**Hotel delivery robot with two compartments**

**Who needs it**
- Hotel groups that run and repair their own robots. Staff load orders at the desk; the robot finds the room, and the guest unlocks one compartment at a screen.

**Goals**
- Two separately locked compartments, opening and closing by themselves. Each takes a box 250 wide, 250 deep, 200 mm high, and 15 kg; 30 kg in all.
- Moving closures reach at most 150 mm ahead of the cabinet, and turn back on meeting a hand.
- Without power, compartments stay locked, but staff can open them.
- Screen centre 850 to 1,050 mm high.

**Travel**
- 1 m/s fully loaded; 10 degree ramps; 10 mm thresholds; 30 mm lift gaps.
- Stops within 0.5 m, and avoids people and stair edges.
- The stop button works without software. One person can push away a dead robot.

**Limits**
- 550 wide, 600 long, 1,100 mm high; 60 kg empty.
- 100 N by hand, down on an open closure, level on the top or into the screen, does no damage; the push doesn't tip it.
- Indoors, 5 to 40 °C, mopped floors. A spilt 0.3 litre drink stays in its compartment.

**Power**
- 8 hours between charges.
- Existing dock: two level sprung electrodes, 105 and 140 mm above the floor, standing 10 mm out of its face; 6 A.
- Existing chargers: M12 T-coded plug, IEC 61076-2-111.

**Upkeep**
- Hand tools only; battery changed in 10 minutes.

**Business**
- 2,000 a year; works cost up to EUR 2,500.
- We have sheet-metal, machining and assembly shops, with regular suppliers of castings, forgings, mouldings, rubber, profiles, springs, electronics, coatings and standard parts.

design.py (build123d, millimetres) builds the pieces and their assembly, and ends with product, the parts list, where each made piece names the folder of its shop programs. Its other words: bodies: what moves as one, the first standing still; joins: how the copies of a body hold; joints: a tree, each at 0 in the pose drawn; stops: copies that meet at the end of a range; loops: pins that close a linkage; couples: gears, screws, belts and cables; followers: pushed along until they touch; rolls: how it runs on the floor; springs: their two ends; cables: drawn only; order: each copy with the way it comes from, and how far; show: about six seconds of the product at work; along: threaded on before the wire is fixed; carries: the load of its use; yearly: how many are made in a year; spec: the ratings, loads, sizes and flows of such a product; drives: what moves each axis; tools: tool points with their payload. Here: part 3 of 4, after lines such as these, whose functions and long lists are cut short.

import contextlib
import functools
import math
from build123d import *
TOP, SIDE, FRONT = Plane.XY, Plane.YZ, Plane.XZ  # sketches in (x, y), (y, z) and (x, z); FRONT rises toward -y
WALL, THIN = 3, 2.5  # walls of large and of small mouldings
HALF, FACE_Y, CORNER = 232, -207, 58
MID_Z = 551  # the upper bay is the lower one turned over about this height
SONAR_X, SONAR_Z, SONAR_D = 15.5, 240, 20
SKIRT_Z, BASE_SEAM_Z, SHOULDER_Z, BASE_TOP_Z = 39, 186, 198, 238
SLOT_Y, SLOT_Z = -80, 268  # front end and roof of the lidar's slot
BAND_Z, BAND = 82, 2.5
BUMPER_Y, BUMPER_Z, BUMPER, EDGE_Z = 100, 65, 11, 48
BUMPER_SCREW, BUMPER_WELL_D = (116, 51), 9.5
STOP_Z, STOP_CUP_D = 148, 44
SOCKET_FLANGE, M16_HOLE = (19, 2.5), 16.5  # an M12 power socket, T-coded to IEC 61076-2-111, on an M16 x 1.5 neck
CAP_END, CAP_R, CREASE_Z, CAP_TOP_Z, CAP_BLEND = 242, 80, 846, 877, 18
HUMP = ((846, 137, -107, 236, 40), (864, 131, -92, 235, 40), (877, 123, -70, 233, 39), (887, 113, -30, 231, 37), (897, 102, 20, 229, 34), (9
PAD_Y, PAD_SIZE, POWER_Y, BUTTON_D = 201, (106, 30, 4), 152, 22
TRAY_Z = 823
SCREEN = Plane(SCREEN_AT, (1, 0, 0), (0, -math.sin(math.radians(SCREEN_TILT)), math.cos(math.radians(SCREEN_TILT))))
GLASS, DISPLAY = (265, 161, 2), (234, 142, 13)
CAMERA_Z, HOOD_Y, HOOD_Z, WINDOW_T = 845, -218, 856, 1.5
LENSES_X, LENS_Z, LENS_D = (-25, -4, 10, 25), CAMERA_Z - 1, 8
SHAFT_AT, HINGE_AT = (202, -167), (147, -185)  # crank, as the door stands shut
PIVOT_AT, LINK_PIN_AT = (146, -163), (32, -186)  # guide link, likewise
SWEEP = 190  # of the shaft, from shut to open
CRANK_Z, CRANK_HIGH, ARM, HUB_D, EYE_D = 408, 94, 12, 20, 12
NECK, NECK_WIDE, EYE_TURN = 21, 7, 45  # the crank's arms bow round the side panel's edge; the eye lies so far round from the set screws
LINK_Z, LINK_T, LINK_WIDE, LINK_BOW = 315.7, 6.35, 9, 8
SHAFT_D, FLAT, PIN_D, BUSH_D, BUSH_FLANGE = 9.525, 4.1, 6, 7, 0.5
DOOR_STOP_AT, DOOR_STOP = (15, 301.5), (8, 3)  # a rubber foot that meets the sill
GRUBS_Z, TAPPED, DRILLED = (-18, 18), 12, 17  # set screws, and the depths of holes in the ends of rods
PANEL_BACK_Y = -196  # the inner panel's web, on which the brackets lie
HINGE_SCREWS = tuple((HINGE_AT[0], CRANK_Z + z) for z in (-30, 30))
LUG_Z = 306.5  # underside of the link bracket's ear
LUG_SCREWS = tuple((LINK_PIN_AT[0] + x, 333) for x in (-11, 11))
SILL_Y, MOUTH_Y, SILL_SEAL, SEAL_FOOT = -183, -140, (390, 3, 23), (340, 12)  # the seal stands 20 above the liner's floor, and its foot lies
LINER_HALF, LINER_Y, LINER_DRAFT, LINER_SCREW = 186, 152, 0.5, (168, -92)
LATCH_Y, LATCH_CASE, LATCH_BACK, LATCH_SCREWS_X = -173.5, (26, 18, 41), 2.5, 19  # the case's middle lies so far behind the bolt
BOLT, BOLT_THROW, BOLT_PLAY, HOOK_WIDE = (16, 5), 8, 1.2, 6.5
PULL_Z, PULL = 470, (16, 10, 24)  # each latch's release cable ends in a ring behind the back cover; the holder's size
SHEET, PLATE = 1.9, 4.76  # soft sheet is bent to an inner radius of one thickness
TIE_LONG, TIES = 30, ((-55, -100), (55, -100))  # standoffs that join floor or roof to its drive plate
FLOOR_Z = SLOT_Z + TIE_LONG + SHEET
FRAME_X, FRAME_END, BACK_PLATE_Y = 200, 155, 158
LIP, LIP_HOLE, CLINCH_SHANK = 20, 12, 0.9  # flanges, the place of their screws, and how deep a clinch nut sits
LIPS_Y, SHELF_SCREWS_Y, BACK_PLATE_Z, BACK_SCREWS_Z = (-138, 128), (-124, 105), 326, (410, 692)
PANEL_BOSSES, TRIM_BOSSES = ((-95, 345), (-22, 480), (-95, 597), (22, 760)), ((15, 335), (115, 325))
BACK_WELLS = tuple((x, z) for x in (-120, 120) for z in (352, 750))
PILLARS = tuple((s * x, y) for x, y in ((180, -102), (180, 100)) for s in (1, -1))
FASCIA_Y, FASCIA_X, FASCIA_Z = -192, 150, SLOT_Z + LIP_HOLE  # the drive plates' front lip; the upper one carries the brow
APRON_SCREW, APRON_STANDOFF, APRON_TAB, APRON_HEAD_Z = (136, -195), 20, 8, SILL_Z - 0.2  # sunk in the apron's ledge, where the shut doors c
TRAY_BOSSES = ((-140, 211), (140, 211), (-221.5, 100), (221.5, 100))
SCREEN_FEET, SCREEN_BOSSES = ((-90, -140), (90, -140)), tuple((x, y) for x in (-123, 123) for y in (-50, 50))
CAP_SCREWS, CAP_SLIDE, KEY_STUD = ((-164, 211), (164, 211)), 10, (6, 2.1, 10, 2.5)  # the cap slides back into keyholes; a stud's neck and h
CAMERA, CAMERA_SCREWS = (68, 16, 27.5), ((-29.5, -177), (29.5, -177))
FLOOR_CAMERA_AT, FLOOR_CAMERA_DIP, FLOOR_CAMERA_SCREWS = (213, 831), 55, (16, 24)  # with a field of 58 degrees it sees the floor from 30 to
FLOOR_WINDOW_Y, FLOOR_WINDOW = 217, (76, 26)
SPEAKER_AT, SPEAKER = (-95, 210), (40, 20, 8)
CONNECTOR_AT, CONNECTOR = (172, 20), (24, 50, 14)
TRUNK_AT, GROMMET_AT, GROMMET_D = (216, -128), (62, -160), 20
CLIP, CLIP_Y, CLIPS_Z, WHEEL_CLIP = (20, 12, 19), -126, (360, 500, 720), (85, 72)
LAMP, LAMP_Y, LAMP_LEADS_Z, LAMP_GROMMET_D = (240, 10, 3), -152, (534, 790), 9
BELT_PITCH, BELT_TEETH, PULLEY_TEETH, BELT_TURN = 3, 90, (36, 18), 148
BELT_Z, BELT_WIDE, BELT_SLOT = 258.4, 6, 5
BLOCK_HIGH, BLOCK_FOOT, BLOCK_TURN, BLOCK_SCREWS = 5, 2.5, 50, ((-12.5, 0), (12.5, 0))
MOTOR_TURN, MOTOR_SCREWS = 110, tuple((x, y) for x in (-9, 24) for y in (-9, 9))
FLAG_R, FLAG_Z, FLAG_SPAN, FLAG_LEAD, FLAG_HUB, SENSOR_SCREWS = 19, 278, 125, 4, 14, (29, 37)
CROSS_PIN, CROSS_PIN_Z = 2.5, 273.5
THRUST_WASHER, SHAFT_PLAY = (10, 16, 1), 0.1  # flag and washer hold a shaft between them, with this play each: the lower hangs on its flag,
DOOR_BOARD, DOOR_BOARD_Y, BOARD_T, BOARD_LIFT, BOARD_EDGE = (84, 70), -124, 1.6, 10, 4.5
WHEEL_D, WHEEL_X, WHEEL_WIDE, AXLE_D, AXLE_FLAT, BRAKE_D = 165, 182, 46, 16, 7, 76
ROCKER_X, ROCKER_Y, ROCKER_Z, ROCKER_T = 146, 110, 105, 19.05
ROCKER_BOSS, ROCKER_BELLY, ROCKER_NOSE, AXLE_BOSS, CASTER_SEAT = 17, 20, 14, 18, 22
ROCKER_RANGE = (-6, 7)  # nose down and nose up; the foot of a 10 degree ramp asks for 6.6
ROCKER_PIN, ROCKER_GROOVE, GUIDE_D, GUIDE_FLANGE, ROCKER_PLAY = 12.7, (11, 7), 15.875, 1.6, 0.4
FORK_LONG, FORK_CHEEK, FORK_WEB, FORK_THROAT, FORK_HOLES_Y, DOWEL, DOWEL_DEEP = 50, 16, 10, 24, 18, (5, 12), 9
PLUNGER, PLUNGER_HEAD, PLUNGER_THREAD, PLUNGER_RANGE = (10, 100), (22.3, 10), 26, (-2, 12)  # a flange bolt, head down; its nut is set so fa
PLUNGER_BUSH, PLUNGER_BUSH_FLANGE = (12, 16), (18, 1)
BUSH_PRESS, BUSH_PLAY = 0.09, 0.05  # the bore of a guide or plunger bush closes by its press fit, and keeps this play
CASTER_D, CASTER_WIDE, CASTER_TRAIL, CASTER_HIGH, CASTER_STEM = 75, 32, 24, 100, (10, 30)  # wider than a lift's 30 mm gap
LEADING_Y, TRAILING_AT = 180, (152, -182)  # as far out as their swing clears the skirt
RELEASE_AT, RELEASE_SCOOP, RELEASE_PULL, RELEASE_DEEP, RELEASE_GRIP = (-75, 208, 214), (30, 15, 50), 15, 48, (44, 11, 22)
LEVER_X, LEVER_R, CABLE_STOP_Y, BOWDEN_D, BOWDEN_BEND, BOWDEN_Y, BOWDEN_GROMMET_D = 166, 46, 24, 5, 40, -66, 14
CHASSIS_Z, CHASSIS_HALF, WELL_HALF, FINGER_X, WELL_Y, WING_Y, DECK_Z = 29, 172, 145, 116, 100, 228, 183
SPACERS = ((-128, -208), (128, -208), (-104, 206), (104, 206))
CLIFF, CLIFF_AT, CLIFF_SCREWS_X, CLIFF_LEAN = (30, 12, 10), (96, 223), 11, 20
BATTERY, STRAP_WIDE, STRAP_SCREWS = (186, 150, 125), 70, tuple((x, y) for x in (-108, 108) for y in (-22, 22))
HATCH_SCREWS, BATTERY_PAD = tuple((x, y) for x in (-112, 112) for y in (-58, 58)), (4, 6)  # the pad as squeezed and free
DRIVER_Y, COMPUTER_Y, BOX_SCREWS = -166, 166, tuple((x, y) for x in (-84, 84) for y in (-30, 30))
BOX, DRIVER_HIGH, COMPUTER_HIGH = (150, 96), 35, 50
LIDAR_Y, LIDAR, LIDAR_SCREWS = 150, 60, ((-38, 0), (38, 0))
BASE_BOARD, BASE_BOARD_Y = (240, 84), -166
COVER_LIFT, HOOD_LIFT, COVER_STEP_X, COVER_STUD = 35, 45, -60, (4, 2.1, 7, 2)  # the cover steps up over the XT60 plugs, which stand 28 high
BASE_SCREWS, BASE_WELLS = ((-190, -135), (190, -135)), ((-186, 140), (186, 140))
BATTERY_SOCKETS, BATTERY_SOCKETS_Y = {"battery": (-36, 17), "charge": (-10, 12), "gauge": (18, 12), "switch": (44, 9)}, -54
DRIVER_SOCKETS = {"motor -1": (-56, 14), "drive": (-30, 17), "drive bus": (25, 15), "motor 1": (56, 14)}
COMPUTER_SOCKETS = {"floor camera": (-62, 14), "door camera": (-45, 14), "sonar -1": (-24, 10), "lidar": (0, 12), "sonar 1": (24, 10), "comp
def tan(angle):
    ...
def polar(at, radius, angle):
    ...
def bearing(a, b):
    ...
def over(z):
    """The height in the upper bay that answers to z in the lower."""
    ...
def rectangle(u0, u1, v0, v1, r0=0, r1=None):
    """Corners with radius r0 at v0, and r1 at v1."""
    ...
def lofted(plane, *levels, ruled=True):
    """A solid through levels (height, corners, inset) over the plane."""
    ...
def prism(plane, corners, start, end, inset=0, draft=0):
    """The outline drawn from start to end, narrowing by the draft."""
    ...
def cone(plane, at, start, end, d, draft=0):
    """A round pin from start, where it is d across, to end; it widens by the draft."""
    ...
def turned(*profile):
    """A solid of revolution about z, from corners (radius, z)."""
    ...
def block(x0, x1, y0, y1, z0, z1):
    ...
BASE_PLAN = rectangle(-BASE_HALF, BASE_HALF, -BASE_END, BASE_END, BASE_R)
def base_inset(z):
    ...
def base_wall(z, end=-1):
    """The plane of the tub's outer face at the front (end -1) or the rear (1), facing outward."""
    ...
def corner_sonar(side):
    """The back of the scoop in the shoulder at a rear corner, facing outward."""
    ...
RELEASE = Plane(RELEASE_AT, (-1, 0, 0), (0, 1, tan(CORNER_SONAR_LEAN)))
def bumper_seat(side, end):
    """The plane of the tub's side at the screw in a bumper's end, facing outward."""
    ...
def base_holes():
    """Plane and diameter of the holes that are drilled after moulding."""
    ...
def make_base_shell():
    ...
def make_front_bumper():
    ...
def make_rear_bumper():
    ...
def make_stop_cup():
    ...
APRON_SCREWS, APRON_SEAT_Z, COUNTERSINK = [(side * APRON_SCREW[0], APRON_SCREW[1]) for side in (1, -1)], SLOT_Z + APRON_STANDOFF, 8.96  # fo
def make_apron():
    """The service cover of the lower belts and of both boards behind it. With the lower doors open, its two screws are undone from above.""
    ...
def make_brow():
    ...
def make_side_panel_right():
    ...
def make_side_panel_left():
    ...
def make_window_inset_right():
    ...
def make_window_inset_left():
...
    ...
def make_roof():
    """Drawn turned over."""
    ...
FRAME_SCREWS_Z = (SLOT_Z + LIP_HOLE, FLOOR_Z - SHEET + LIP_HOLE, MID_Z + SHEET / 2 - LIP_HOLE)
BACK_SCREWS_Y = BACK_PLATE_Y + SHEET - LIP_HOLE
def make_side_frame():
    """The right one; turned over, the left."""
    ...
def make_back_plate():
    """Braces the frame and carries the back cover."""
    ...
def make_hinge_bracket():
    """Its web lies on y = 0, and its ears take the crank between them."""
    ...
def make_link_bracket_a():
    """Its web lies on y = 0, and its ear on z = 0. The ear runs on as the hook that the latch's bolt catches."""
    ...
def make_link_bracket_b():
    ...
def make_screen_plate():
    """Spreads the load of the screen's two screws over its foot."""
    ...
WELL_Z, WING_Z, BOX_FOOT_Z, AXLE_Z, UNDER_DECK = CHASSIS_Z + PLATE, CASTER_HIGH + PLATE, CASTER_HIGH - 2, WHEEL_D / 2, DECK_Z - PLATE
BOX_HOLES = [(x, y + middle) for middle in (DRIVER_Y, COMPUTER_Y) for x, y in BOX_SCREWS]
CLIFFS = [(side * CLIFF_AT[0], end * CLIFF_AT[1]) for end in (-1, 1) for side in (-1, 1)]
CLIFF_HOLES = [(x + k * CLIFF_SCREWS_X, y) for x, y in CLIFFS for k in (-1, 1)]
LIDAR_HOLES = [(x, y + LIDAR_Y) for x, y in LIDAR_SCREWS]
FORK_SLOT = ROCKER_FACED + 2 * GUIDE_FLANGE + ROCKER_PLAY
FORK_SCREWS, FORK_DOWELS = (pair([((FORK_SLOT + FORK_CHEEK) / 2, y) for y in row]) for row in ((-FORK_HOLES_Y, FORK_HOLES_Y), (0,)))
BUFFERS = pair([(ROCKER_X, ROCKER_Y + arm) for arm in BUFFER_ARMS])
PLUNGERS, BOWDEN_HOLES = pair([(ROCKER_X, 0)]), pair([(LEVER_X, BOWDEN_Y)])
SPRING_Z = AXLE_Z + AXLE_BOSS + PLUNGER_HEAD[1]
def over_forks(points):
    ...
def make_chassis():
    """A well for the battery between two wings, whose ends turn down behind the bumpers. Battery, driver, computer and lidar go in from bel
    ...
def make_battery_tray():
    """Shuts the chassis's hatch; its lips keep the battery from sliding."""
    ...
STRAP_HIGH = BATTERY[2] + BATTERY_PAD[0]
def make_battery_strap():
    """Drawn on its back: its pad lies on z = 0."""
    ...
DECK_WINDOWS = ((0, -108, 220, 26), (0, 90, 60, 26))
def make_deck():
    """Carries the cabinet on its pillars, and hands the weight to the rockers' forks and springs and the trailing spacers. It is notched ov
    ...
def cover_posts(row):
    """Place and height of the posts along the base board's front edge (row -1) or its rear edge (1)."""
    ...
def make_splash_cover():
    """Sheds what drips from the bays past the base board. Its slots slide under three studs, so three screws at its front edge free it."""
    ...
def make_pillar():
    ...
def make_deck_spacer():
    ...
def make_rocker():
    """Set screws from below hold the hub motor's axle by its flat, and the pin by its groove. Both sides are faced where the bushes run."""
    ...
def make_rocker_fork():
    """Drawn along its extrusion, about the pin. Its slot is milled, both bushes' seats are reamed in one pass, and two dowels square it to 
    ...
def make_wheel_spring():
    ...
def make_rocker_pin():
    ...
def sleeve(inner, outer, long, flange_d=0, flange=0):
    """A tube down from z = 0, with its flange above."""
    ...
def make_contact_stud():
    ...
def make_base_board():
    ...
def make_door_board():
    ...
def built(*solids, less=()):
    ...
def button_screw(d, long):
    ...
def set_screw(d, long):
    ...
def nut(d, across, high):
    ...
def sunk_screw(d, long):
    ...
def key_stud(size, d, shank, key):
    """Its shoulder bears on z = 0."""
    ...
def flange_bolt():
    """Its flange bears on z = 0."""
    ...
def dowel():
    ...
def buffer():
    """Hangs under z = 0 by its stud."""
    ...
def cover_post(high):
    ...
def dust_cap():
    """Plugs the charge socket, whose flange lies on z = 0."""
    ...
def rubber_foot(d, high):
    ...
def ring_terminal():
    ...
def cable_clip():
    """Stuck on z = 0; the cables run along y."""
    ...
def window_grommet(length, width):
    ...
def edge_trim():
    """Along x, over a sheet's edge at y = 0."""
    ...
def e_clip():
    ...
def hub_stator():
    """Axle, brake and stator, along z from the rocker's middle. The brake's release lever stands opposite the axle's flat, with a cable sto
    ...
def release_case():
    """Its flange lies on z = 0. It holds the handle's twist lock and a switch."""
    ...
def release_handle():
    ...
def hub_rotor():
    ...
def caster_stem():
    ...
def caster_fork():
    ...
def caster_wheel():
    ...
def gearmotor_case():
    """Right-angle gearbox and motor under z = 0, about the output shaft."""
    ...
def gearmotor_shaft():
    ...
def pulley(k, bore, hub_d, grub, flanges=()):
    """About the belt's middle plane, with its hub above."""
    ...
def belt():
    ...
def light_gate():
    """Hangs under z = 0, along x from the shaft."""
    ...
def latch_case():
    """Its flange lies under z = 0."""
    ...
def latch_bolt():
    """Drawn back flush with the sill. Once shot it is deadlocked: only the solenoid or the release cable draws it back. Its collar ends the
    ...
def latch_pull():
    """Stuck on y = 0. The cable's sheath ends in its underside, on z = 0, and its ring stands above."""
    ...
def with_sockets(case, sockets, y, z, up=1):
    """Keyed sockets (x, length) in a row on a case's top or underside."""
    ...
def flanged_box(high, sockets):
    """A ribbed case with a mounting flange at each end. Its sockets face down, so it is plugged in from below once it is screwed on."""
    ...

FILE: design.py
def battery():
    case = prism(SIDE, rectangle(-BATTERY[1] / 2, BATTERY[1] / 2, 0, BATTERY[2], 4), -BATTERY[0] / 2, BATTERY[0] / 2)
    return with_sockets(case, BATTERY_SOCKETS, BATTERY_SOCKETS_Y, BATTERY[2])


def lidar():
    """Its flange lies under z = 0."""
    half, reach, top = LIDAR / 2, LIDAR_SCREWS[1][0] + 5, 58 + PLATE
    return built(prism(TOP, rectangle(-half, half, -half, half, 8), 0, top), prism(TOP, rectangle(-reach, reach, -half, half, 8), -3, 0), turned((0, top), (27, top), (23, top + 22), (20, top + 24), (0, top + 24)),
                 less=[cone(TOP, at, -4, 1, 3.4) for at in LIDAR_SCREWS])


def cliff_sensor():
    """Hangs under z = 0, and looks down and toward +y."""
    long, wide, high = CLIFF
    eyes = Plane((0, 1, -high), (1, 0, 0), (0, -tan(CLIFF_LEAN), 1))
    return built(block(-6.5, 6.5, -wide / 2, wide / 2, -high, 0), prism(TOP, rectangle(-long / 2, long / 2, -wide / 2, wide / 2, 3), -2, 0),
                 less=[*(cone(TOP, (x, 0), -3, 1, 3.4) for x in (-CLIFF_SCREWS_X, CLIFF_SCREWS_X)), *(cone(eyes, (x, 0), -2, 2, 4) for x in (-3, 3))])


def camera_body():
    """Its lenses lie on y = 0, and look toward -y."""
    wide, high, deep = CAMERA
    return built(block(-wide / 2, wide / 2, 0, deep, -high / 2, high / 2), less=[cone(FRONT, (x, 0), -1.5, 1, LENS_D) for x in LENSES_X])


def depth_camera():
    """Stands on z = 0 by two feet."""
    face, middle = HOOD_Y + 4.5, LENS_Z - DECK_TOP_Z
    feet = [prism(TOP, rectangle(x - 4.5, x + 4.5, face + CAMERA[2] - 3, y + 4.5, 0, 3), 0, 3) for x, y in CAMERA_SCREWS]
    return built(Pos(0, face, middle) * camera_body(), *feet, less=[cone(TOP, at, -1, 4, 3.4) for at in CAMERA_SCREWS])


def floor_camera_threads():
    return [(side * CAMERA[0] / 2, depth, side * (CAMERA[0] / 2 - 6)) for side in (1, -1) for depth in FLOOR_CAMERA_SCREWS]


def floor_camera():
    return built(camera_body(), less=[cone(SIDE, (depth, 0), mouth, floor, 3) for mouth, depth, floor in floor_camera_threads()])


def cap_connector():
    """Plug and socket as mated, stuck on z = 0."""
    wide, long, high = CONNECTOR
    return built(prism(FRONT, rectangle(-wide / 2, wide / 2, 0, high, 2), 0, long / 2), prism(FRONT, rectangle(-wide / 2, wide / 2, 0, high, 2), -long / 2, 0, 1), block(-3, 3, -4, 10, high - 1, high + 2))


def touchscreen():
    """A small camera looks out of the middle of its upper border."""
    (w, h, t), (dw, dh, dt) = GLASS, DISPLAY
    return built(prism(TOP, rectangle(-w / 2, w / 2, -h / 2, h / 2, 3), -t, 0), block(-dw / 2, dw / 2, -dh / 2, dh / 2, -t - dt, -t), block(-65, 65, -25, 35, -t - dt - 11, -t - dt), less=[cone(TOP, (0, h / 2 - 7), -0.6, 1, 5)])


def sonar(d):
    return built(turned((0, -0.6), (d / 2 - 2.5, -0.6), (d / 2 - 2.5, 0), (d / 2, 0), (d / 2, -14), (0, -14)))


def panel_button(head_d, head, deep):
    """A button for a 22 hole, with its bezel on z = 0."""
    return built(turned((0, head), (head_d / 2, head, min(head - 1, 3)), (head_d / 2, 0), (BUTTON_D / 2, 0), (BUTTON_D / 2, -12), (10, -12), (10, -deep), (0, -deep)))


def charge_socket():
    """Its flange lies on z = 0."""
    r, high = SOCKET_FLANGE[0] / 2, SOCKET_FLANGE[1]
    body = turned((0, high - 1), (4, high - 1), (4, -7), (6, -7), (6, high), (r - 0.5, high), (r, high - 0.5), (r, 0), (8, 0), (8, -13), (5, -13), (5, -15), (0, -15))
    return built(body, less=[cone(TOP, polar((0, 0), 2.5, 45 + 90 * k), -5, high, 1.5) for k in range(4)])


def tube(bore, d, long):
    return built(cone(TOP, (0, 0), 0, long, d), less=[cone(TOP, (0, 0), 0, long, bore)])


def sill_seal():
    (long, thick, high), (foot, deep) = SILL_SEAL, SEAL_FOOT
    return built(prism(SIDE, rectangle(-thick / 2, thick / 2, 0, high, 0, 1), -long / 2, long / 2), block(-foot / 2, foot / 2, 0, thick / 2 + deep, WALL, WALL + thick))


def grommet(d, t=SHEET):
    r = d / 2
    return built(turned((r - 2, -2), (r - 0.4, -2), (r + 0.7, 0), (r, 0), (r, t), (r + 2.5, t), (r + 2.5, t + 1.5, 1), (r - 2, t + 1.5)))


def slab(length, width, high):
    return built(prism(TOP, rectangle(-length / 2, length / 2, -width / 2, width / 2, 2), 0, high))


def safety_edge(thick):
    """A tape switch on a foam back, which fills the bumper's channel: the first millimetre trips it."""
    wall = lambda z: base_inset(SKIRT_Z) - BUMPER + THIN + 0.4 * (z - SKIRT_Z + THIN) / (BUMPER_Z - 7 - SKIRT_Z)
    ring = lambda more, reach: lofted(TOP, *((z, BASE_PLAN, wall(z) + more) for z in (EDGE_Z - 6 - reach, EDGE_Z + 6 + reach)))
    return built(ring(0, 0), less=[ring(thick, 1), block(-300, 300, -BUMPER_SCREW[0] - BUMPER_WELL_D, 300, 0, 100)])


# Layout: every copy is placed, joined and given its step in the order of assembly

UP, DOWN, AHEAD, BEHIND, RIGHT = Vector(0, 0, 1), Vector(0, 0, -1), Vector(0, -1, 0), Vector(0, 1, 0), Vector(1, 0, 0)
HERE, TURN_OVER = Location(), Pos(0, 0, 2 * MID_Z) * Rot(0, 180, 0)
OUTER_FACE = Pos(0, 0, SLOT_Z + SHEET) * Rot(0, 180, 0)  # looks down through the lower drive plate
BAYS = {"lower": (HERE, SWEEP), "upper": (TURN_OVER, 0)}  # place, and how far its doors stand open
HANDS = {1: "right", -1: "left"}
PLACES, BODIES, ORDER = {}, {"chassis": []}, []
JOINS, JOINTS, STOPS, LOOPS, COUPLES, DRIVES, WHEELS, SPRINGS, FOLLOWERS = ([] for _ in range(9))
BENCH = [ORDER]


def at(origin, z_dir=UP, x_dir=None):
    return Plane(origin=origin, x_dir=x_dir, z_dir=z_dir).location


def point(place, local=(0, 0, 0)):
    return [round(v, 4) for v in (place * Pos(*local)).position]


def heading(place, local=UP):
    return [round(v, 6) for v in (place * Pos(*local)).position - place.position]


def fit(piece, *places, body="chassis", way=UP, travel=20, on=None, join="press", unit=False, **how):
    """Copies of a piece. Each comes from way, in its own axes; unit: it comes with the piece before."""
    copies, steps = [], BENCH[-1]
    for place in places or [HERE]:
        PLACES.setdefault(piece, []).append(place)
        copy = f"{piece}-{len(PLACES[piece])}"
        move = how or ({"from": heading(place, way), "travel": travel} if steps else {})
        if unit or (copies and steps[-1].get("from") == move.get("from")):
            steps[-1]["put"].append(copy)
        else:
            steps.append({"put": [copy], **move})
        if on:
            JOINS.append([copy, on, join])
        BODIES.setdefault(body, []).append(copy)
        copies.append(copy)
    return copies if len(copies) > 1 else copies[0]


@contextlib.contextmanager
def group(name, way=UP, travel=60, **how):
    """What is fitted within is built on the bench, and then comes from way."""
    BENCH.append([])
    yield
    ORDER.append({"group": name, "steps": BENCH.pop()})
    BENCH[-1].append({"put": ["@" + name], **(how or ({"from": list(way), "travel": travel} if BENCH[-1] else {}))})


def hinge(name, on, place, way=UP, **more):
    JOINTS.append({"name": name, "type": "hinge", "on": on, "moves": name, "at": point(place), "axis": heading(place, way), **more})


def slide(name, place, span, **more):
    JOINTS.append({"name": name, "type": "slide", "on": "chassis", "moves": name, "at": point(place), "axis": heading(place), "range": list(span), **more})


def on_level(points, z, out=UP, frame=HERE):
    return [frame * at((x, y, z), out) for x, y in points]


def on_sides(points, x, out, frame=HERE, sides=(1, -1)):
    """Places (y, z) on both side frames; out is 1 if they face outward."""
    return [frame * at((s * x, y, z), RIGHT * s * out) for s in sides for y, z in points]


def fit_caster(name, x, y, body, seat):
    """Its stem passes through a seat of that thickness."""
    top = at((x, y, CASTER_HIGH), UP, -RIGHT)
    axle = top * at((0, CASTER_TRAIL, CASTER_D / 2 - CASTER_HIGH), -RIGHT)
    fit("Caster stem", top, body=body, way=DOWN, travel=50)
    fit("Caster fork", top, body=f"{name} swivel", unit=True)
    WHEELS.append([f"{name} wheel", fit("Caster wheel", axle, body=f"{name} wheel", unit=True)])
    fit("Lock nut M10", Pos(x, y, CASTER_HIGH + seat), body=body, travel=30)
    hinge(f"{name} swivel", body, top)
    hinge(f"{name} wheel", f"{name} swivel", axle)


def fit_chassis():
    pan = fit("Chassis")
    fit("Clinch nut M5", *on_level(HATCH_SCREWS, WELL_Z), on=pan)
    fit("Clinch nut M4", *on_level(BOX_HOLES, WING_Z), on=pan)
    fit("Clinch nut M3", *on_level(CLIFF_HOLES, WING_Z), on=pan)
    fit("Cable clip", *(at((x, -WELL_Y, z), BEHIND, UP) for x, z in pair([WHEEL_CLIP])), on=pan, join="glue")
    fit("Cliff sensor", *(at((x, y, CASTER_HIGH), UP, RIGHT * math.copysign(1, y)) for x, y in CLIFFS), way=DOWN, travel=60)
    fit("Screw M3x10", *on_level(CLIFF_HOLES, CASTER_HIGH - 2, DOWN), travel=60)
    fit("Deck spacer", *on_level(SPACERS, WING_Z))
    fit("Screw M5x14", *on_level(SPACERS, CASTER_HIGH, DOWN), travel=100)
    for side, hand in HANDS.items():
        fit_caster(f"{hand} trailing caster", side * TRAILING_AT[0], TRAILING_AT[1], "chassis", PLATE)


def fit_plunger(side, deck):
    """Its nut draws the spring up, so the rocker goes on without a load."""
    name, x, top = f"{HANDS[side]} plunger", side * ROCKER_X, DECK_Z + PLUNGER_BUSH_FLANGE[1]
    bush = fit("Plunger bush", Pos(x, 0, DECK_Z), travel=30, on=deck)
    spring = fit("Wheel spring", Pos(x, 0, SPRING_Z), way=DOWN, travel=30)
    bolt = fit("Plunger", at((x, 0, SPRING_Z), DOWN, BEHIND), body=name, travel=110)
    lock = fit("Lock nut M10", Pos(x, 0, top - PLUNGER_RANGE[0]), body=name, travel=30)
    slide(name, Pos(x, 0, DECK_Z), PLUNGER_RANGE)
    STOPS.append({"joint": name, "at": PLUNGER_RANGE[0], "between": [lock, bush]})
    SPRINGS.append({"copy": spring, "from": [name, [x, 0, SPRING_Z]], "to": ["chassis", [x, 0, UNDER_DECK]]})
    return name, bolt

def fit_rocker(side, buffers, plunger):
    """One side's running gear, built on the bench and hung under the deck."""
    hand, x = HANDS[side], side * ROCKER_X
    body, wheel = f"{hand} rocker", f"{hand} wheel"
    axle, pivot = at((x, 0, AXLE_Z), RIGHT * side, DOWN), at((x, ROCKER_Y, ROCKER_Z), RIGHT)
    with group(f"{hand} running gear", DOWN):
        arm = fit("Rocker", Pos(x, 0, 0), body=body)
        stator = fit("Hub motor stator", axle, body=body, travel=40)
        rotor = fit("Hub motor rotor", axle, body=wheel, unit=True)
        fit("Set screw M6x10", at((x, 0, AXLE_Z - AXLE_FLAT - 10), DOWN), body=body)
        fit("Thin nut M16", axle * at((0, 0, -ROCKER_T / 2), DOWN), body=body)
        fit_caster(f"{hand} leading caster", x, LEADING_Y, body, ROCKER_NOSE)
        with group(f"{hand} fork"):
            fork = fit("Rocker fork", at((x, ROCKER_Y, ROCKER_Z), AHEAD * -side, RIGHT * -side))
            for s in (1, -1):
                fit("Guide bush", at((x + s * FORK_SLOT / 2, ROCKER_Y, ROCKER_Z), RIGHT * -s), on=fork, path=[[-s * 17, 0, 0], [0, 0, -40]])
            fit("Dowel", *on_level([(x + aside, ROCKER_Y + y) for aside, y in FORK_DOWELS], DECK_Z - DOWEL[1]), on=fork)
        fit("Rocker pin", pivot, body=body, way=UP * -side, travel=60)
        fit("Set screw M6x10", at((x, ROCKER_Y, ROCKER_Z - ROCKER_GROOVE[0] / 2 - 10), DOWN), body=body)
    hinge(body, "chassis", pivot, range=list(ROCKER_RANGE), holds_by="load")
    STOPS.extend({"joint": body, "at": angle, "between": [arm, pad]} for angle, pad in zip(ROCKER_RANGE, buffers))
    FOLLOWERS.append({"joint": plunger[0], "between": [plunger[1], arm], "toward": -1})
    hinge(wheel, body, at((side * (WHEEL_X + WHEEL_WIDE / 2), 0, AXLE_Z), -RIGHT))
    WHEELS.append([wheel, rotor])
    DRIVES.append({"joint": wheel, "by": [stator, rotor], "rated": 6.5, "peak": 15, "speed": 840, "brake": True})


def fit_from_below():
    """Lidar, driver, computer and battery go in from below, and come out that way."""
    fit("Lidar", Pos(0, LIDAR_Y, UNDER_DECK), way=DOWN, travel=250)
    fit("Screw M3x10", *on_level(LIDAR_HOLES, UNDER_DECK - 3, DOWN), travel=160)
    fit("Servo driver", Pos(0, DRIVER_Y, BOX_FOOT_Z), way=DOWN, travel=160)
    fit("Computer", Pos(0, COMPUTER_Y, BOX_FOOT_Z), way=DOWN, travel=160)
    fit("Screw M4x10", *on_level(BOX_HOLES, BOX_FOOT_Z, DOWN), travel=110)
    with group("battery", DOWN, 170):
        fit("Battery tray", Pos(0, 0, CHASSIS_Z - SHEET))
        fit("Battery", Pos(0, 0, CHASSIS_Z), travel=40)
        with group("battery strap", travel=140):
            strap = fit("Battery strap", at((0, 0, CHASSIS_Z + STRAP_HIGH), DOWN, RIGHT))
            fit("Clinch nut M5", *on_level(STRAP_SCREWS, CHASSIS_Z + SHEET), on=strap, travel=140)
            fit("Battery pad", at((0, 0, CHASSIS_Z + STRAP_HIGH), DOWN, RIGHT), on=strap, join="glue", travel=140)
        fit("Screw M5x6", *on_level(STRAP_SCREWS, CHASSIS_Z - SHEET, DOWN))
    fit("Screw M5x10", *on_level(HATCH_SCREWS, CHASSIS_Z - SHEET, DOWN))


def fit_board(piece, size, y, sheet, z, frame=HERE):
    """A board on standoffs in a sheet whose far face lies at z."""
    fit("Standoff M3", *on_level(board_holes(size, y), z, UP, frame), way=DOWN, on=sheet)
    fit(piece, frame * Pos(0, y, z + BOARD_LIFT))


BOARD_Z = UNDER_DECK + BOARD_LIFT + BOARD_T  # the base board's upper face


def fit_base():
    with group("deck", travel=160):
        deck = fit("Deck", Pos(0, 0, UNDER_DECK))
        fit("Clinch nut M4", *on_level(BASE_SCREWS + BASE_WELLS, UNDER_DECK, DOWN), on=deck)
        fit("Clinch nut M3", *on_level(LIDAR_HOLES, DECK_Z), on=deck)
        fit("Clinch nut M6", *on_level(BUFFERS, DECK_Z), on=deck)
        for name, (x, y, _, _) in zip(("Front window grommet", "Rear window grommet"), DECK_WINDOWS):
            fit(name, Pos(x, y, UNDER_DECK), on=deck, join="snap")
        fit("Bowden grommet", *on_level(BOWDEN_HOLES, UNDER_DECK), on=deck, join="snap")
        fit_board("Base board", BASE_BOARD, BASE_BOARD_Y, deck, UNDER_DECK)
        for piece, lift in (("Cover post", COVER_LIFT), ("Hood post", HOOD_LIFT)):
            fit(piece, *on_level([(x, y + BASE_BOARD_Y) for x, y, high in cover_posts(-1) + cover_posts(1) if high == lift], BOARD_Z))
        fit("Cover stud", *(Pos(x, y + BASE_BOARD_Y, BOARD_Z + high) for x, y, high in cover_posts(1)))
        fit("Pillar", *on_level(PILLARS, DECK_Z))
        fit("Screw M5x14", *on_level(PILLARS, UNDER_DECK, DOWN))
        buffers = fit("Buffer", *on_level(BUFFERS, UNDER_DECK), way=DOWN)
        for side, pads in zip(HANDS, (buffers[:2], buffers[2:])):
            fit_rocker(side, pads, fit_plunger(side, deck))
        fit("Screw M5x14", *on_level(over_forks(FORK_SCREWS), DECK_Z), travel=90)
    fit("Screw M5x14", *on_level(SPACERS, DECK_Z), travel=90)
    with group("tub", travel=240):
        shell = fit("Base shell")
        socket, *contacts = [plane.location for plane, _ in base_holes()[:3]]
        jack = fit("Charge socket", socket)
        case = fit("Brake release case", RELEASE.location, travel=90)
        handle = fit("Brake release handle", RELEASE.location, body="brake release", unit=True)
        slide("brake release", RELEASE.location, (0, RELEASE_PULL), holds_by=[case, handle])
        fit("Thin nut M16", *(place * at((0, 0, -WALL), DOWN, RIGHT) for place in (socket, RELEASE.location)), travel=50)
        fit("Dust cap", socket, on=jack)
        fit("Contact stud", *contacts)
        for piece, z in (("Nut M5", 0), ("Ring terminal", 4.7), ("Nut M5", 5.5)):
            fit(piece, *(place * at((0, 0, -WALL - z), DOWN, RIGHT) for place in contacts))
        fit("Corner sonar", *(corner_sonar(s).location for s in HANDS), travel=40, on=shell, join="glue")
    fit("Screw M4x10", *on_level(BASE_SCREWS + BASE_WELLS, BASE_SEAM_Z), travel=90)
    with group("stop", heading(base_wall(STOP_Z).location)):
        fit("Stop cup", base_wall(STOP_Z).location, on=shell, join="glue")
        fit("Stop button", base_wall(STOP_Z).offset(-10).location, travel=60)
        fit("Button nut", base_wall(STOP_Z).location * at((0, 0, -12), DOWN), travel=45)
    for piece, edge, way, turn in (("Front bumper", "Safety edge", AHEAD, 0), ("Rear bumper", "Rear safety edge", BEHIND, 180)):
        with group(piece.lower(), way, 180):
            rubber = fit(piece, on=shell, join="glue")
            fit(edge, Rot(0, 0, turn), way=DOWN, on=rubber, join="glue")
        seats = [bumper_seat(side, way.Y) for side in HANDS]
        fit("Screw M4x12", *(seat.offset(THIN).location for seat in seats), travel=30)
        fit("Lock nut M4", *(seat.location * at((0, 0, -WALL), DOWN) for seat in seats), travel=10)


class Door:
    """The places of one door's pieces. Sides count within the bay, as if it were the lower one."""

    def __init__(self, bay, side):
        self.frame, turn = BAYS[bay]
        self.bay, self.side, self.turn, self.hand = bay, side, turn, "A" if side > 0 else "B"
        self.name = f"{bay} {HANDS[side if bay == 'lower' else -side]}"
        self.shaft, self.leaf, self.link, self.motor = (f"{self.name} {part}" for part in ("crank", "door", "link", "motor"))
        self.hinge, self.pin, angle = linkage(turn)
        self.swing = self.frame * Pos(side * self.hinge[0], self.hinge[1]) * Rot(0, 0, side * angle) * Pos(-side * HINGE_AT[0], -HINGE_AT[1])
        self.flats = bearing(SHAFT_AT, HINGE_AT) + turn - EYE_TURN

    def spot(self, xy, z, angle=0, up=1):
        x, y = polar((0, 0), 1, angle)
        return self.frame * at((self.side * xy[0], xy[1], z), UP * up, (self.side * x, y, 0))

    def on_leaf(self, points, y, out):
        return [self.swing * at((self.side * x, y, z), out) for x, z in points]

    def fit_shaft(self):
        fit("Bearing block", self.spot(SHAFT_AT, SLOT_Z, BLOCK_TURN, -1))
        fit("Screw M3x6", *(self.spot(hole, SLOT_Z - BLOCK_FOOT, up=-1) for hole in BLOCK_HOLES))
        rod = fit("Door shaft", self.spot(SHAFT_AT, SHAFT_Z[0], self.flats), body=self.shaft, travel=60)
        fit("Flag", self.spot(SHAFT_AT, FLAG_Z, FLAG_TURN + self.turn, -1), body=self.shaft, way=DOWN, travel=290)
        fit("Spring pin", self.spot(SHAFT_AT, CROSS_PIN_Z, self.flats) * at((FLAG_HUB / 2, 0, 0), RIGHT), body=self.shaft, way=UP if self.turn else DOWN, on=rod)  # from the cabinet's corner
        unlatched = {} if self.turn else {"after": {f"{self.bay} latch": -BOLT_THROW}}
        hinge(self.shaft, "chassis", self.spot(SHAFT_AT, CRANK_Z, up=self.side), range=[-self.turn, SWEEP - self.turn], **unlatched)

    def fit_motor(self):
        """Through its window in the shelf."""
        top, shaft_turn = SLOT_Z + SHEET, MOTOR_TURN + 180
        place = self.spot(MOTOR_AT, top, MOTOR_TURN, -1)
        case = fit("Gearmotor case", place, way=DOWN, travel=50)
        output = fit("Gearmotor shaft", self.spot(MOTOR_AT, top, shaft_turn, -1), body=self.motor, unit=True)
        fit("Screw M3x8", *on_level(MOTOR_SCREWS, SHEET, UP, place))
        wheel = self.spot(MOTOR_AT, BELT_Z, shaft_turn)
        self.pinion = fit("Motor pulley", wheel, body=self.motor, way=DOWN)
        fit("Set screw M3x4", wheel * at((2.5 + 4, 0, PULLEY_GRUB), RIGHT), body=self.motor, travel=8)
        hinge(self.motor, "chassis", self.spot(MOTOR_AT, BELT_Z, up=self.side))
        DRIVES.append({"joint": self.shaft, "by": [case, output], "rated": 1.1, "peak": 1.4, "speed": 60})  # the board's current limit sets the peak

    def fit_gates(self):
        fit("Light gate", *(self.spot(SHAFT_AT, SLOT_Z + SHEET, turn, -1) for turn in SENSOR_TURNS), way=RIGHT, travel=12)
        fit("Screw M3x8", *(self.spot(hole, SLOT_Z + SHEET + 3) for hole in SENSOR_HOLES), travel=16)

    def fit_belt(self):
        place = self.spot(SHAFT_AT, BELT_Z, self.flats, -1)
        fit("Thrust washer", self.spot(SHAFT_AT, SLOT_Z - BLOCK_HIGH - SHAFT_PLAY, up=-1), body=self.shaft, travel=30)
        wheel = fit("Shaft pulley", place, body=self.shaft, travel=30)
        fit("Set screw M4x5", place * at((FLAT + 5, 0, PULLEY_GRUB), RIGHT), body=self.shaft, travel=10)
        strand = fit("Belt", self.spot(SHAFT_AT, BELT_Z, BELT_TURN), in_place="wound")  # endless: laid round the motor's pulley and slid onto the flangeless one, with the motor slack in its slots
        COUPLES.append({"follows": self.motor, "drive": self.shaft, "between": [self.pinion, wheel], "belt": strand})

    def fit_crank(self):
        place = self.spot(SHAFT_AT, CRANK_Z, self.flats, self.side)
        with group(self.shaft, heading(self.frame), 200):
            crank = fit("Crank", place, body=self.shaft)
            fit("Crank bush", *(place * at((*CRANK_EYE, s * CRANK_HIGH / 2), UP * s) for s in (1, -1)), body=self.shaft, on=crank)
        fit("Set screw M4x5", *(place * at((FLAT + 5, 0, z), RIGHT) for z in GRUBS_Z), body=self.shaft, travel=10)

    def fit_link(self):
        clip_z, bar_turn = LINK_SEAT_Z + JOURNAL + 0.025, bearing(PIVOT_AT, self.pin)
        with group(self.link, heading(self.frame), 12):
            fit(f"Link bracket {self.hand}", self.swing * Pos(self.side * LINK_PIN_AT[0], PANEL_BACK_Y, LUG_Z), body=self.leaf)
            fit("Link pin", self.spot(self.pin, LUG_Z + SHEET), body=self.leaf, travel=40)
            fit("Screw M4x8", self.spot(self.pin, LUG_Z, up=-1), body=self.leaf)
            with group(f"{self.link} bar", heading(self.frame), 40):
                bar = fit("Guide link", self.spot(PIVOT_AT, LINK_Z, bar_turn, self.side), body=self.link)
                fit("Link bush", *(self.spot(eye, LINK_Z - LINK_T / 2, up=-1) for eye in (PIVOT_AT, self.pin)), body=self.link, on=bar)
            fit("E-clip", self.swing * at((self.side * LINK_PIN_AT[0], LINK_PIN_AT[1], clip_z), UP, AHEAD), body=self.leaf, way=-RIGHT, travel=10)
        fit("E-clip", self.spot(PIVOT_AT, clip_z, 270), way=-RIGHT, travel=10)
        hinge(self.link, "chassis", self.spot(PIVOT_AT, LINK_Z, up=self.side))
        LOOPS.append({"between": [self.link, self.leaf], "at": point(self.spot(self.pin, LINK_Z)), "axis": list(UP)})

    def fit_leaf(self):
        hand, inner = self.hand, PANEL_BACK_Y + SHEET
        with group(self.leaf, heading(self.swing, AHEAD), 100):
            panel = fit(f"Door panel {hand}", self.swing, body=self.leaf)
            fit("Insert M4x6", *self.on_leaf(HINGE_SCREWS + LUG_SCREWS, PANEL_BACK_Y, BEHIND), body=self.leaf, on=panel)
            fit(f"Door skin {hand}", self.swing, body=self.leaf, way=AHEAD, travel=60, on=panel, join="glue")
            foot = fit("Door stop", *self.on_leaf([DOOR_STOP_AT], DOOR_STOP_Y, AHEAD), body=self.leaf, way=DOWN, on=panel, join="glue")
            fit("Hinge bracket", self.swing * Pos(self.side * HINGE_AT[0], PANEL_BACK_Y, CRANK_Z), body=self.leaf, way=BEHIND, travel=40)
            fit("Screw M4x8", *self.on_leaf(HINGE_SCREWS, inner, BEHIND), body=self.leaf, travel=40)
        head = self.swing * at((self.side * HINGE_AT[0], HINGE_AT[1], CRANK_Z + EAR_Z + SHEET), UP, BEHIND)
        fit("Hinge pin", head, body=self.leaf, path=[list(UP * 500)] if self.turn else [list(DOWN * 2 * PIN_LONG), list(AHEAD * 200)])
        fit("E-clip", head * at((0, 0, -PIN_GROOVE - CLIP_GROOVE + 0.025), UP, AHEAD), body=self.leaf, way=-RIGHT, travel=10)
        fit("Screw M4x8", *self.on_leaf(LUG_SCREWS, inner, BEHIND), body=self.leaf, path=[heading(self.swing, BEHIND * 30), list(AHEAD * 200 if self.turn else BEHIND * 450)])
        hinge(self.leaf, self.shaft, self.spot(self.hinge, CRANK_Z, up=self.side))
        STOPS.append({"joint": self.shaft, "at": -self.turn, "between": [foot, f"Sill-{1 if self.frame is HERE else 2}"]})


DOORS = {bay: [Door(bay, side) for side in HANDS] for bay in BAYS}


def fit_lipped(piece, place):
    """A shelf or drive plate, with the nuts in its side lips."""
    sheet = fit(piece, place)
    fit("Clinch nut M4", *on_sides([(y, LIP_HOLE) for y in SHELF_SCREWS_Y], FRAME_X - SHEET, -1, place), on=sheet, travel=10)
    return sheet


def screw_between_frames(z):
    fit("Screw M4x6", *on_sides([(y, z) for y in SHELF_SCREWS_Y], FRAME_X + SHEET, 1), travel=40)


def fit_latch(bay):
    """Where the doors stand open, the solenoid holds the bolt back."""
    frame, opened = BAYS[bay]
    name, place, out = f"{bay} latch", frame * Pos(0, LATCH_Y, SLOT_Z), 0 if opened else BOLT_THROW
    case = fit("Latch case", place, way=DOWN, travel=50)
    bolt = fit("Latch bolt", place * Pos(0, 0, out), body=name, unit=True)
    fit("Screw M3x6", *on_level(LATCH_SCREWS, SLOT_Z - 2, DOWN, frame))
    slide(name, place, (-out, BOLT_THROW - out))
    DRIVES.append({"joint": name, "by": [case, bolt], "rated": 4, "peak": 6, "speed": 80, "brake": True})


def fit_brow():
    bosses = lambda y: [TURN_OVER * at((x, y, FASCIA_Z), BEHIND) for x in (-FASCIA_X, FASCIA_X)]
    with group("brow", AHEAD):
        shell = fit("Brow")
        fit("Insert M4", *bosses(FASCIA_Y - SHEET), on=shell)
    fit("Screw M4x8", *bosses(FASCIA_Y))


def fit_apron():
    """Splash cover and apron go on from the front when all is plugged in, and come off that way."""
    fit("Splash cover", Pos(0, BASE_BOARD_Y, BOARD_Z + COVER_LIFT), way=AHEAD, travel=150)
    fit("Screw M3x6", *(Pos(x, y + BASE_BOARD_Y, BOARD_Z + high + SHEET) for x, y, high in cover_posts(-1)))
    with group("apron", path=[[0, -45, 0], [0, 0, -6], [0, -120, 0]]):  # under the open doors
        shell = fit("Apron")
        fit("Front sonar", *(at((x, FACE_Y - 4, SONAR_Z), AHEAD) for x in (-SONAR_X, SONAR_X)), travel=60, on=shell, join="glue")
    fit("Countersunk screw M4x10", *on_level(APRON_SCREWS, APRON_HEAD_Z))


def fit_floor(bay):
    """The floor of the lower bay, or the roof of the upper, with its sill. It is threaded over the door shafts."""
    frame = BAYS[bay][0]
    with group(f"{bay} shelf", heading(frame), 270):
        sheet = fit_lipped("Shelf" if bay == "lower" else "Roof", frame * Pos(0, 0, FLOOR_Z - SHEET))
        fit("Standoff M4", *on_level(TIES, FLOOR_Z, DOWN, frame), way=DOWN, travel=40, on=sheet)
        fit("Pivot post", *on_level(pair([PIVOT_AT]), FLOOR_Z, UP, frame))
        fit("Screw M5x8", *on_level(pair([PIVOT_AT]), FLOOR_Z - SHEET, DOWN, frame))
        if bay == "lower":
            fit("Clinch nut M4", *on_level(pair([LINER_SCREW]), FLOOR_Z - SHEET, DOWN), on=sheet)
        sill = fit("Sill", frame, travel=35, on=sheet, join="glue")
        if bay == "upper":
            fit("Strip light", frame * Pos(0, LAMP_Y, SILL_TOP_Z), on=sill, join="glue")
    fit("Screw M4x8", *on_level(TIES, SLOT_Z, DOWN, frame))


def fit_drive_unit(bay):
    """All that drives and locks one bay's doors, between its plate and its shelf."""
    frame, doors = BAYS[bay][0], DOORS[bay]
    plate = fit_lipped("Drive plate" if bay == "lower" else "Top plate", frame * Pos(0, 0, SLOT_Z))
    fit("Grommet", *on_level(pair([GROMMET_AT]), SLOT_Z, UP, frame), on=plate, join="snap")
    inward = pair(BLOCK_HOLES) + LATCH_SCREWS + (list(CAMERA_SCREWS) if bay == "upper" else [])
    fit("Clinch nut M3", *on_level(inward, SLOT_Z + SHEET, UP, frame), *on_level(pair(SENSOR_HOLES), SLOT_Z, DOWN, frame), on=plate)
    fit_board("Door board", DOOR_BOARD, DOOR_BOARD_Y, plate, 0, frame * OUTER_FACE)
    fit("Screw M3x6", *on_level(board_holes(DOOR_BOARD, DOOR_BOARD_Y), BOARD_LIFT + BOARD_T, UP, frame * OUTER_FACE))
    for door in doors:
        door.fit_shaft()
        door.fit_gates()
    if bay == "lower":
        fit("Apron standoff", *on_level(APRON_SCREWS, SLOT_Z), way=DOWN, travel=30, on=plate)
    else:
        fit_brow()
    fit_floor(bay)
    fit_latch(bay)
    for door in doors:
        door.fit_motor()
        door.fit_belt()
        door.fit_crank()
    return plate


FLOOR_CAMERA = Pos(0, *FLOOR_CAMERA_AT) * Rot(-FLOOR_CAMERA_DIP, 0, 0) * Rot(0, 0, 180)


def fit_frame():
    with group("lower drives", travel=100):
        fit_drive_unit("lower")
    fit("Screw M5x12", *on_level(PILLARS, SLOT_Z + SHEET), travel=300)
    for side, place, z in zip(HANDS, (HERE, TURN_OVER), LAMP_LEADS_Z):
        with group(f"{HANDS[side]} frame", BEHIND, 320):
            frame = fit("Side frame", place)
            fit("Lamp grommet", at((side * TRUNK_AT[0], MOUTH_Y, z), AHEAD), on=frame, join="snap")
            fit("Cable clip", *(at((side * (FRAME_X + SHEET), CLIP_Y, high), RIGHT * side, BEHIND) for high in CLIPS_Z), travel=30, on=frame, join="glue")
    under, top = MID_Z - SHEET / 2, MID_Z + SHEET / 2
    for z in FRAME_SCREWS_Z[:2]:
        screw_between_frames(z)
    with group("middle shelf", travel=320):
        sheet = fit_lipped("Middle shelf", TURN_OVER * Pos(0, 0, under))
        fit("Clinch nut M4", *on_level(pair([LINER_SCREW]), under, DOWN), on=sheet)
        fit("Strip light", at((0, LAMP_Y, under), DOWN, RIGHT), on=sheet, join="glue")
        fit("Bearing block", *(door.spot(SHAFT_AT, under, BLOCK_TURN, -1) for door in DOORS["lower"] + DOORS["upper"]))
        fit("Screw M3x12", *on_level(pair(BLOCK_HOLES), top + BLOCK_FOOT))
        fit("Lock nut M3", *on_level(pair(BLOCK_HOLES), under - BLOCK_FOOT, DOWN))
        fit("Edge trim", Pos(0, SHELF_FRONT_Y, MID_Z), way=AHEAD, on=sheet, join="clamp")
    screw_between_frames(FRAME_SCREWS_Z[2])
    with group("upper drives", travel=300):
        plate = fit_drive_unit("upper")
        fit("Depth camera", Pos(0, 0, DECK_TOP_Z), travel=40)
        fit("Screw M3x8", *on_level(CAMERA_SCREWS, DECK_TOP_Z + 3))
        fit("Floor camera", FLOOR_CAMERA, way=BEHIND, travel=40)
        fit("Screw M3x6", *on_sides(floor_camera_screws(), CAMERA[0] / 2 + SHEET, 1))
        fit("Loudspeaker", Pos(*SPEAKER_AT, DECK_TOP_Z), on=plate, join="glue")
        fit("Cap connector", Pos(*CONNECTOR_AT, DECK_TOP_Z), on=plate, join="glue")
    for z in FRAME_SCREWS_Z[:2]:
        screw_between_frames(over(z))


def fit_sides():
    for side, hand in HANDS.items():
        with group(f"{hand} side", path=[[side * 3, 0, 0], [0, 0, 56], [side * 7, 10, 0], [0, 50, 0], [side * 80, 0, 0]]):  # in behind the open crank
            panel = fit(f"Side panel {hand}")
            fit(f"Window inset {hand}", way=RIGHT * -side, travel=40, on=panel, join="glue")
        fit("Tapping screw 4.2", *on_sides(PANEL_BOSSES, FRAME_X, -1, sides=[side]))
        fit(f"Trim {hand}", way=RIGHT * side, travel=50)
        fit("Tapping screw 4.2", *on_sides(TRIM_BOSSES, FRAME_X, -1, sides=[side]))


def fit_cap():
    """It comes off without opening a bay: the tray, two screws behind it, and one plug."""
    crest = HUMP[-1][0]
    with group("cap", path=[[0, -CAP_SLIDE, 0], [0, 0, 60]]):  # the studs slide into their keyholes, and the hood over the camera
        cap = fit("Cap")
        fit("Insert M5", *on_level(PILLARS + CAP_SCREWS, DECK_TOP_Z, DOWN), on=cap)
        fit("Keyhole stud", *on_level(PILLARS, DECK_TOP_Z, DOWN))
        fit("Insert M4", *on_level(TRAY_BOSSES, DECK_TOP_Z, DOWN), on=cap)
        fit("Power button", Pos(0, POWER_Y, crest), travel=40)
        fit("Button nut", at((0, POWER_Y, crest - WALL), DOWN), travel=80)
        fit("Antenna", at((0, PAD_Y, crest + PAD_SIZE[2] - WALL), DOWN, RIGHT), travel=80, on=cap, join="glue")
        hood = fit("Camera hood", way=AHEAD, travel=40, on=cap, join="glue")
        fit("Camera window", FRONT.offset(-HOOD_Y - WINDOW_T).location, travel=40, on=hood, join="glue")
        with group("screen housing"):
            back = fit("Screen back", SCREEN.location)
            with group("screen plate", travel=90):
                plate = fit("Screen plate", Pos(0, SCREEN_FEET[0][1], CAP_TOP_Z + THIN), on=back, join="glue")
                fit("Clinch nut M4", *on_level(SCREEN_FEET, CAP_TOP_Z + THIN + SHEET), on=plate)
            bezel = fit("Screen bezel", SCREEN.location, travel=60)
            fit("Tapping screw 2.9", *on_level(SCREEN_BOSSES, -19.5, DOWN, SCREEN.location), travel=60)
            fit("Touchscreen", SCREEN.location, travel=40, on=bezel, join="glue")
        fit("Screw M4x10", *on_level(SCREEN_FEET, CAP_TOP_Z - WALL, DOWN), travel=60)
    fit("Screw M5x12", *on_level(CAP_SCREWS, DECK_TOP_Z - SHEET, DOWN), travel=60)


def fit_bays_and_back():
    for floor, doors in zip((FLOOR_Z, MID_Z + SHEET / 2), DOORS.values()):
        opened = {copy: heading(door.frame, (300 * door.side, -100, 0)) for door in doors if not door.turn for copy in BODIES[door.leaf]}  # shut doors are run open for the liner's screws
        with group(f"{doors[0].bay} liner", BEHIND, 400):
            liner = fit("Liner", Pos(0, MOUTH_Y, floor) * Rot(-LINER_DRAFT, 0, 0))
            fit("Sill seal", Pos(0, MOUTH_Y - SILL_SEAL[1] / 2, floor), way=AHEAD, on=liner, join="glue")  # a dam that keeps a spilt drink in the liner
        for piece, z in (("Sealing washer", 0), ("Screw M4x8", 0.8)):
            fit(piece, *on_level(pair([LINER_SCREW]), floor + WALL + z), path=[[0, 0, 30], [0, -220, 0]], **({"aside": opened} if opened else {}))
    with group("back plate", BEHIND, 100):
        sheet = fit("Back plate")
        fit("Clinch nut M4", *on_sides([(BACK_SCREWS_Y, z) for z in BACK_SCREWS_Z], FRAME_X - SHEET, -1), *(at((x, BACK_PLATE_Y, z), AHEAD) for x, z in BACK_WELLS), on=sheet, travel=10)
    fit("Screw M4x6", *on_sides([(BACK_SCREWS_Y, z) for z in BACK_SCREWS_Z], FRAME_X + SHEET, 1), travel=40)
    fit("Latch pull", *(frame * Pos(0, BACK_PLATE_Y + SHEET, PULL_Z) for frame, _ in BAYS.values()), way=BEHIND, on=sheet, join="glue")
    fit("Back cover", path=[[0, 12, 0], [0, 0, -4], [0, 270, 0]])  # under the floor camera
    fit("Screw M4x8", *(at((x, BACK_PLATE_Y + SHEET + WALL, z), BEHIND) for x, z in BACK_WELLS), travel=100)
    with group("tray", path=[[0, 0, -15], [0, 200, 0]]):
        tray = fit("Cap tray")
        fit("Floor window", Pos(0, FLOOR_WINDOW_Y, TRAY_Z - WINDOW_T), way=DOWN, on=tray, join="glue")
    fit("Screw M4x8", *on_level(TRAY_BOSSES, DECK_TOP_Z - THIN, DOWN))


fit_chassis()
fit_base()
fit_frame()
fit_sides()
fit_cap()
for door in DOORS["lower"] + DOORS["upper"]:
    door.fit_link()
    door.fit_leaf()
fit_from_below()
fit_apron()
fit_bays_and_back()


def copies(name, piece):
    return [place * piece for place in PLACES[name]]


if __name__ == "__main__":
    assembly = Compound(children=[
        *copies("Base shell", make_base_shell()),  # Base shell
        *copies("Front bumper", make_front_bumper()),  # Front bumper
        *copies("Rear bumper", make_rear_bumper()),  # Rear bumper
        *copies("Stop cup", make_stop_cup()),  # Stop cup
        *copies("Apron", make_apron()),  # Apron
        *copies("Brow", make_brow()),  # Brow
        *copies("Side panel right", make_side_panel_right()),  # Side panel right
        *copies("Side panel left", make_side_panel_left()),  # Side panel left
        *copies("Window inset right", make_window_inset_right()),  # Window inset right
        *copies("Window inset left", make_window_inset_left()),  # Window inset left
        *copies("Trim right", make_trim_right()),  # Trim right
        *copies("Trim left", make_trim_left()),  # Trim left
        *copies("Back cover", make_back_cover()),  # Back cover
        *copies("Cap", make_cap()),  # Cap
        *copies("Cap tray", make_cap_tray()),  # Cap tray
        *copies("Screen bezel", make_screen_bezel()),  # Screen bezel
        *copies("Screen back", make_screen_back()),  # Screen back
        *copies("Camera hood", make_camera_hood()),  # Camera hood
        *copies("Camera window", make_camera_window()),  # Camera window
        *copies("Floor window", make_floor_window()),  # Floor window
        *copies("Door skin A", make_door_skin_a()),  # Door skin A
        *copies("Door skin B", make_door_skin_b()),  # Door skin B
        *copies("Door panel A", make_door_panel_a()),  # Door panel A
        *copies("Door panel B", make_door_panel_b()),  # Door panel B
        *copies("Liner", make_liner()),  # Liner
        *copies("Sill", make_sill()),  # Sill
        *copies("Crank", make_crank()),  # Crank
        *copies("Guide link", make_guide_link()),  # Guide link
        *copies("Door shaft", make_door_shaft()),  # Door shaft
        *copies("Hinge pin", make_hinge_pin()),  # Hinge pin
        *copies("Pivot post", make_pivot_post()),  # Pivot post
        *copies("Link pin", make_link_pin()),  # Link pin
        *copies("Bearing block", make_bearing_block()),  # Bearing block
        *copies("Flag", make_flag()),  # Flag
        *copies("Hinge bracket", make_hinge_bracket()),  # Hinge bracket
        *copies("Link bracket A", make_link_bracket_a()),  # Link bracket A
        *copies("Link bracket B", make_link_bracket_b()),  # Link bracket B
        *copies("Screen plate", make_screen_plate()),  # Screen plate
        *copies("Drive plate", make_drive_plate()),  # Drive plate
        *copies("Top plate", make_top_plate()),  # Top plate
        *copies("Shelf", make_shelf()),  # Shelf
        *copies("Middle shelf", make_middle_shelf()),  # Middle shelf
        *copies("Roof", make_roof()),  # Roof
        *copies("Side frame", make_side_frame()),  # Side frame
        *copies("Back plate", make_back_plate()),  # Back plate
        *copies("Chassis", make_chassis()),  # Chassis
        *copies("Battery tray", make_battery_tray()),  # Battery tray

        *copies("Battery strap", make_battery_strap()),  # Battery strap
        *copies("Deck", make_deck()),  # Deck
        *copies("Splash cover", make_splash_cover()),  # Splash cover
        *copies("Pillar", make_pillar()),  # Pillar
        *copies("Deck spacer", make_deck_spacer()),  # Deck spacer
        *copies("Rocker", make_rocker()),  # Rocker
        *copies("Rocker fork", make_rocker_fork()),  # Rocker fork
        *copies("Rocker pin", make_rocker_pin()),  # Rocker pin
        *copies("Wheel spring", make_wheel_spring()),  # Wheel spring
        *copies("Contact stud", make_contact_stud()),  # Contact stud
        *copies("Base board", make_base_board()),  # Base board
        *copies("Door board", make_door_board()),  # Door board
        *copies("Hub motor stator", hub_stator()),  # Hub motor stator
        *copies("Hub motor rotor", hub_rotor()),  # Hub motor rotor
        *copies("Caster stem", caster_stem()),  # Caster stem
        *copies("Caster fork", caster_fork()),  # Caster fork
        *copies("Caster wheel", caster_wheel()),  # Caster wheel
        *copies("Guide bush", sleeve(ROCKER_PIN + BUSH_PLAY + BUSH_PRESS, GUIDE_D + BUSH_PRESS, 15.9, 22.2, GUIDE_FLANGE)),  # Guide bush
        *copies("Buffer", buffer()),  # Buffer
        *copies("Plunger", flange_bolt()),  # Plunger
        *copies("Plunger bush", sleeve(PLUNGER[0] + BUSH_PLAY + BUSH_PRESS, PLUNGER_BUSH[0] + BUSH_PRESS, PLUNGER_BUSH[1], *PLUNGER_BUSH_FLANGE)),  # Plunger bush
        *copies("Brake release case", release_case()),  # Brake release case
        *copies("Brake release handle", release_handle()),  # Brake release handle
        *copies("Latch case", latch_case()),  # Latch case
        *copies("Latch bolt", latch_bolt()),  # Latch bolt
        *copies("Latch pull", latch_pull()),  # Latch pull
        *copies("Gearmotor case", gearmotor_case()),  # Gearmotor case
        *copies("Gearmotor shaft", gearmotor_shaft()),  # Gearmotor shaft
        *copies("Shaft pulley", pulley(0, SHAFT_D + 0.04, 19, 4)),  # Shaft pulley
        *copies("Motor pulley", pulley(1, 6, 14, 3, flanges=(1, -1))),  # Motor pulley
        *copies("Thrust washer", tube(*THRUST_WASHER)),  # Thrust washer
        *copies("Belt", belt()),  # Belt
        *copies("Crank bush", sleeve(PIN_D + 0.03, BUSH_D + 0.06, 10, 11, BUSH_FLANGE)),  # Crank bush
        *copies("Link bush", sleeve(PIN_D + 0.03, BUSH_D + 0.06, 6, 11, BUSH_FLANGE)),  # Link bush
        *copies("Light gate", light_gate()),  # Light gate
        *copies("Battery pad", slab(150, 50, BATTERY_PAD[1])),  # Battery pad
        *copies("Battery", battery()),  # Battery
        *copies("Servo driver", flanged_box(DRIVER_HIGH, DRIVER_SOCKETS)),  # Servo driver
        *copies("Computer", flanged_box(COMPUTER_HIGH, COMPUTER_SOCKETS)),  # Computer
        *copies("Lidar", lidar()),  # Lidar
        *copies("Depth camera", depth_camera()),  # Depth camera
        *copies("Floor camera", floor_camera()),  # Floor camera
        *copies("Cliff sensor", cliff_sensor()),  # Cliff sensor
        *copies("Touchscreen", touchscreen()),  # Touchscreen
        *copies("Front sonar", sonar(SONAR_D)),  # Front sonar
        *copies("Corner sonar", sonar(SONAR_D - 2.1)),  # Corner sonar
        *copies("Stop button", panel_button(31, 12, 40)),  # Stop button
        *copies("Power button", panel_button(28, 3, 28)),  # Power button
        *copies("Button nut", nut(BUTTON_D, 26, 3)),  # Button nut
        *copies("Charge socket", charge_socket()),  # Charge socket
        *copies("Dust cap", dust_cap()),  # Dust cap
        *copies("Safety edge", safety_edge(7)),  # Safety edge
        *copies("Rear safety edge", safety_edge(7 - BAND)),  # Rear safety edge
        *copies("Strip light", slab(*LAMP)),  # Strip light
        *copies("Loudspeaker", slab(*SPEAKER)),  # Loudspeaker
        *copies("Antenna", slab(90, 16, 1)),  # Antenna
        *copies("Cap connector", cap_connector()),  # Cap connector
        *copies("Grommet", grommet(GROMMET_D)),  # Grommet
        *copies("Lamp grommet", grommet(LAMP_GROMMET_D)),  # Lamp grommet
        *copies("Bowden grommet", grommet(BOWDEN_GROMMET_D, PLATE)),  # Bowden grommet
        *copies("Front window grommet", window_grommet(*DECK_WINDOWS[0][2:])),  # Front window grommet
        *copies("Rear window grommet", window_grommet(*DECK_WINDOWS[1][2:])),  # Rear window grommet
        *copies("Edge trim", edge_trim()),  # Edge trim
        *copies("Sill seal", sill_seal()),  # Sill seal
        *copies("Sealing washer", tube(4.3, 9, 0.8)),  # Sealing washer
        *copies("Cable clip", cable_clip()),  # Cable clip
        *copies("Ring terminal", ring_terminal()),  # Ring terminal
        *copies("Door stop", rubber_foot(*DOOR_STOP)),  # Door stop
        *copies("Keyhole stud", key_stud(KEY_STUD, 5, 8, 3)),  # Keyhole stud
        *copies("Cover post", cover_post(COVER_LIFT)),  # Cover post
        *copies("Hood post", cover_post(HOOD_LIFT)),  # Hood post
        *copies("Cover stud", key_stud(COVER_STUD, 3, 5, 2)),  # Cover stud
        *copies("Dowel", dowel()),  # Dowel
        *copies("Spring pin", sleeve(1.5, CROSS_PIN + 0.09, FLAG_HUB)),  # Spring pin
        *copies("E-clip", e_clip()),  # E-clip
        *copies("Screw M3x6", button_screw(3, 6)),  # Screw M3x6
        *copies("Screw M3x8", button_screw(3, 8)),  # Screw M3x8
        *copies("Screw M3x10", button_screw(3, 10)),  # Screw M3x10
        *copies("Screw M3x12", button_screw(3, 12)),  # Screw M3x12
        *copies("Screw M4x6", button_screw(4, 6)),  # Screw M4x6
        *copies("Screw M4x8", button_screw(4, 8)),  # Screw M4x8
        *copies("Screw M4x10", button_screw(4, 10)),  # Screw M4x10
        *copies("Screw M4x12", button_screw(4, 12)),  # Screw M4x12
        *copies("Screw M5x6", button_screw(5, 6)),  # Screw M5x6
        *copies("Screw M5x8", button_screw(5, 8)),  # Screw M5x8
        *copies("Screw M5x10", button_screw(5, 10)),  # Screw M5x10
        *copies("Screw M5x12", button_screw(5, 12)),  # Screw M5x12
        *copies("Screw M5x14", button_screw(5, 14)),  # Screw M5x14
        *copies("Countersunk screw M4x10", sunk_screw(4, 10)),  # Countersunk screw M4x10
        *copies("Set screw M3x4", set_screw(3, 4)),  # Set screw M3x4
        *copies("Set screw M4x5", set_screw(4, 5)),  # Set screw M4x5
        *copies("Set screw M6x10", set_screw(6, 10)),  # Set screw M6x10
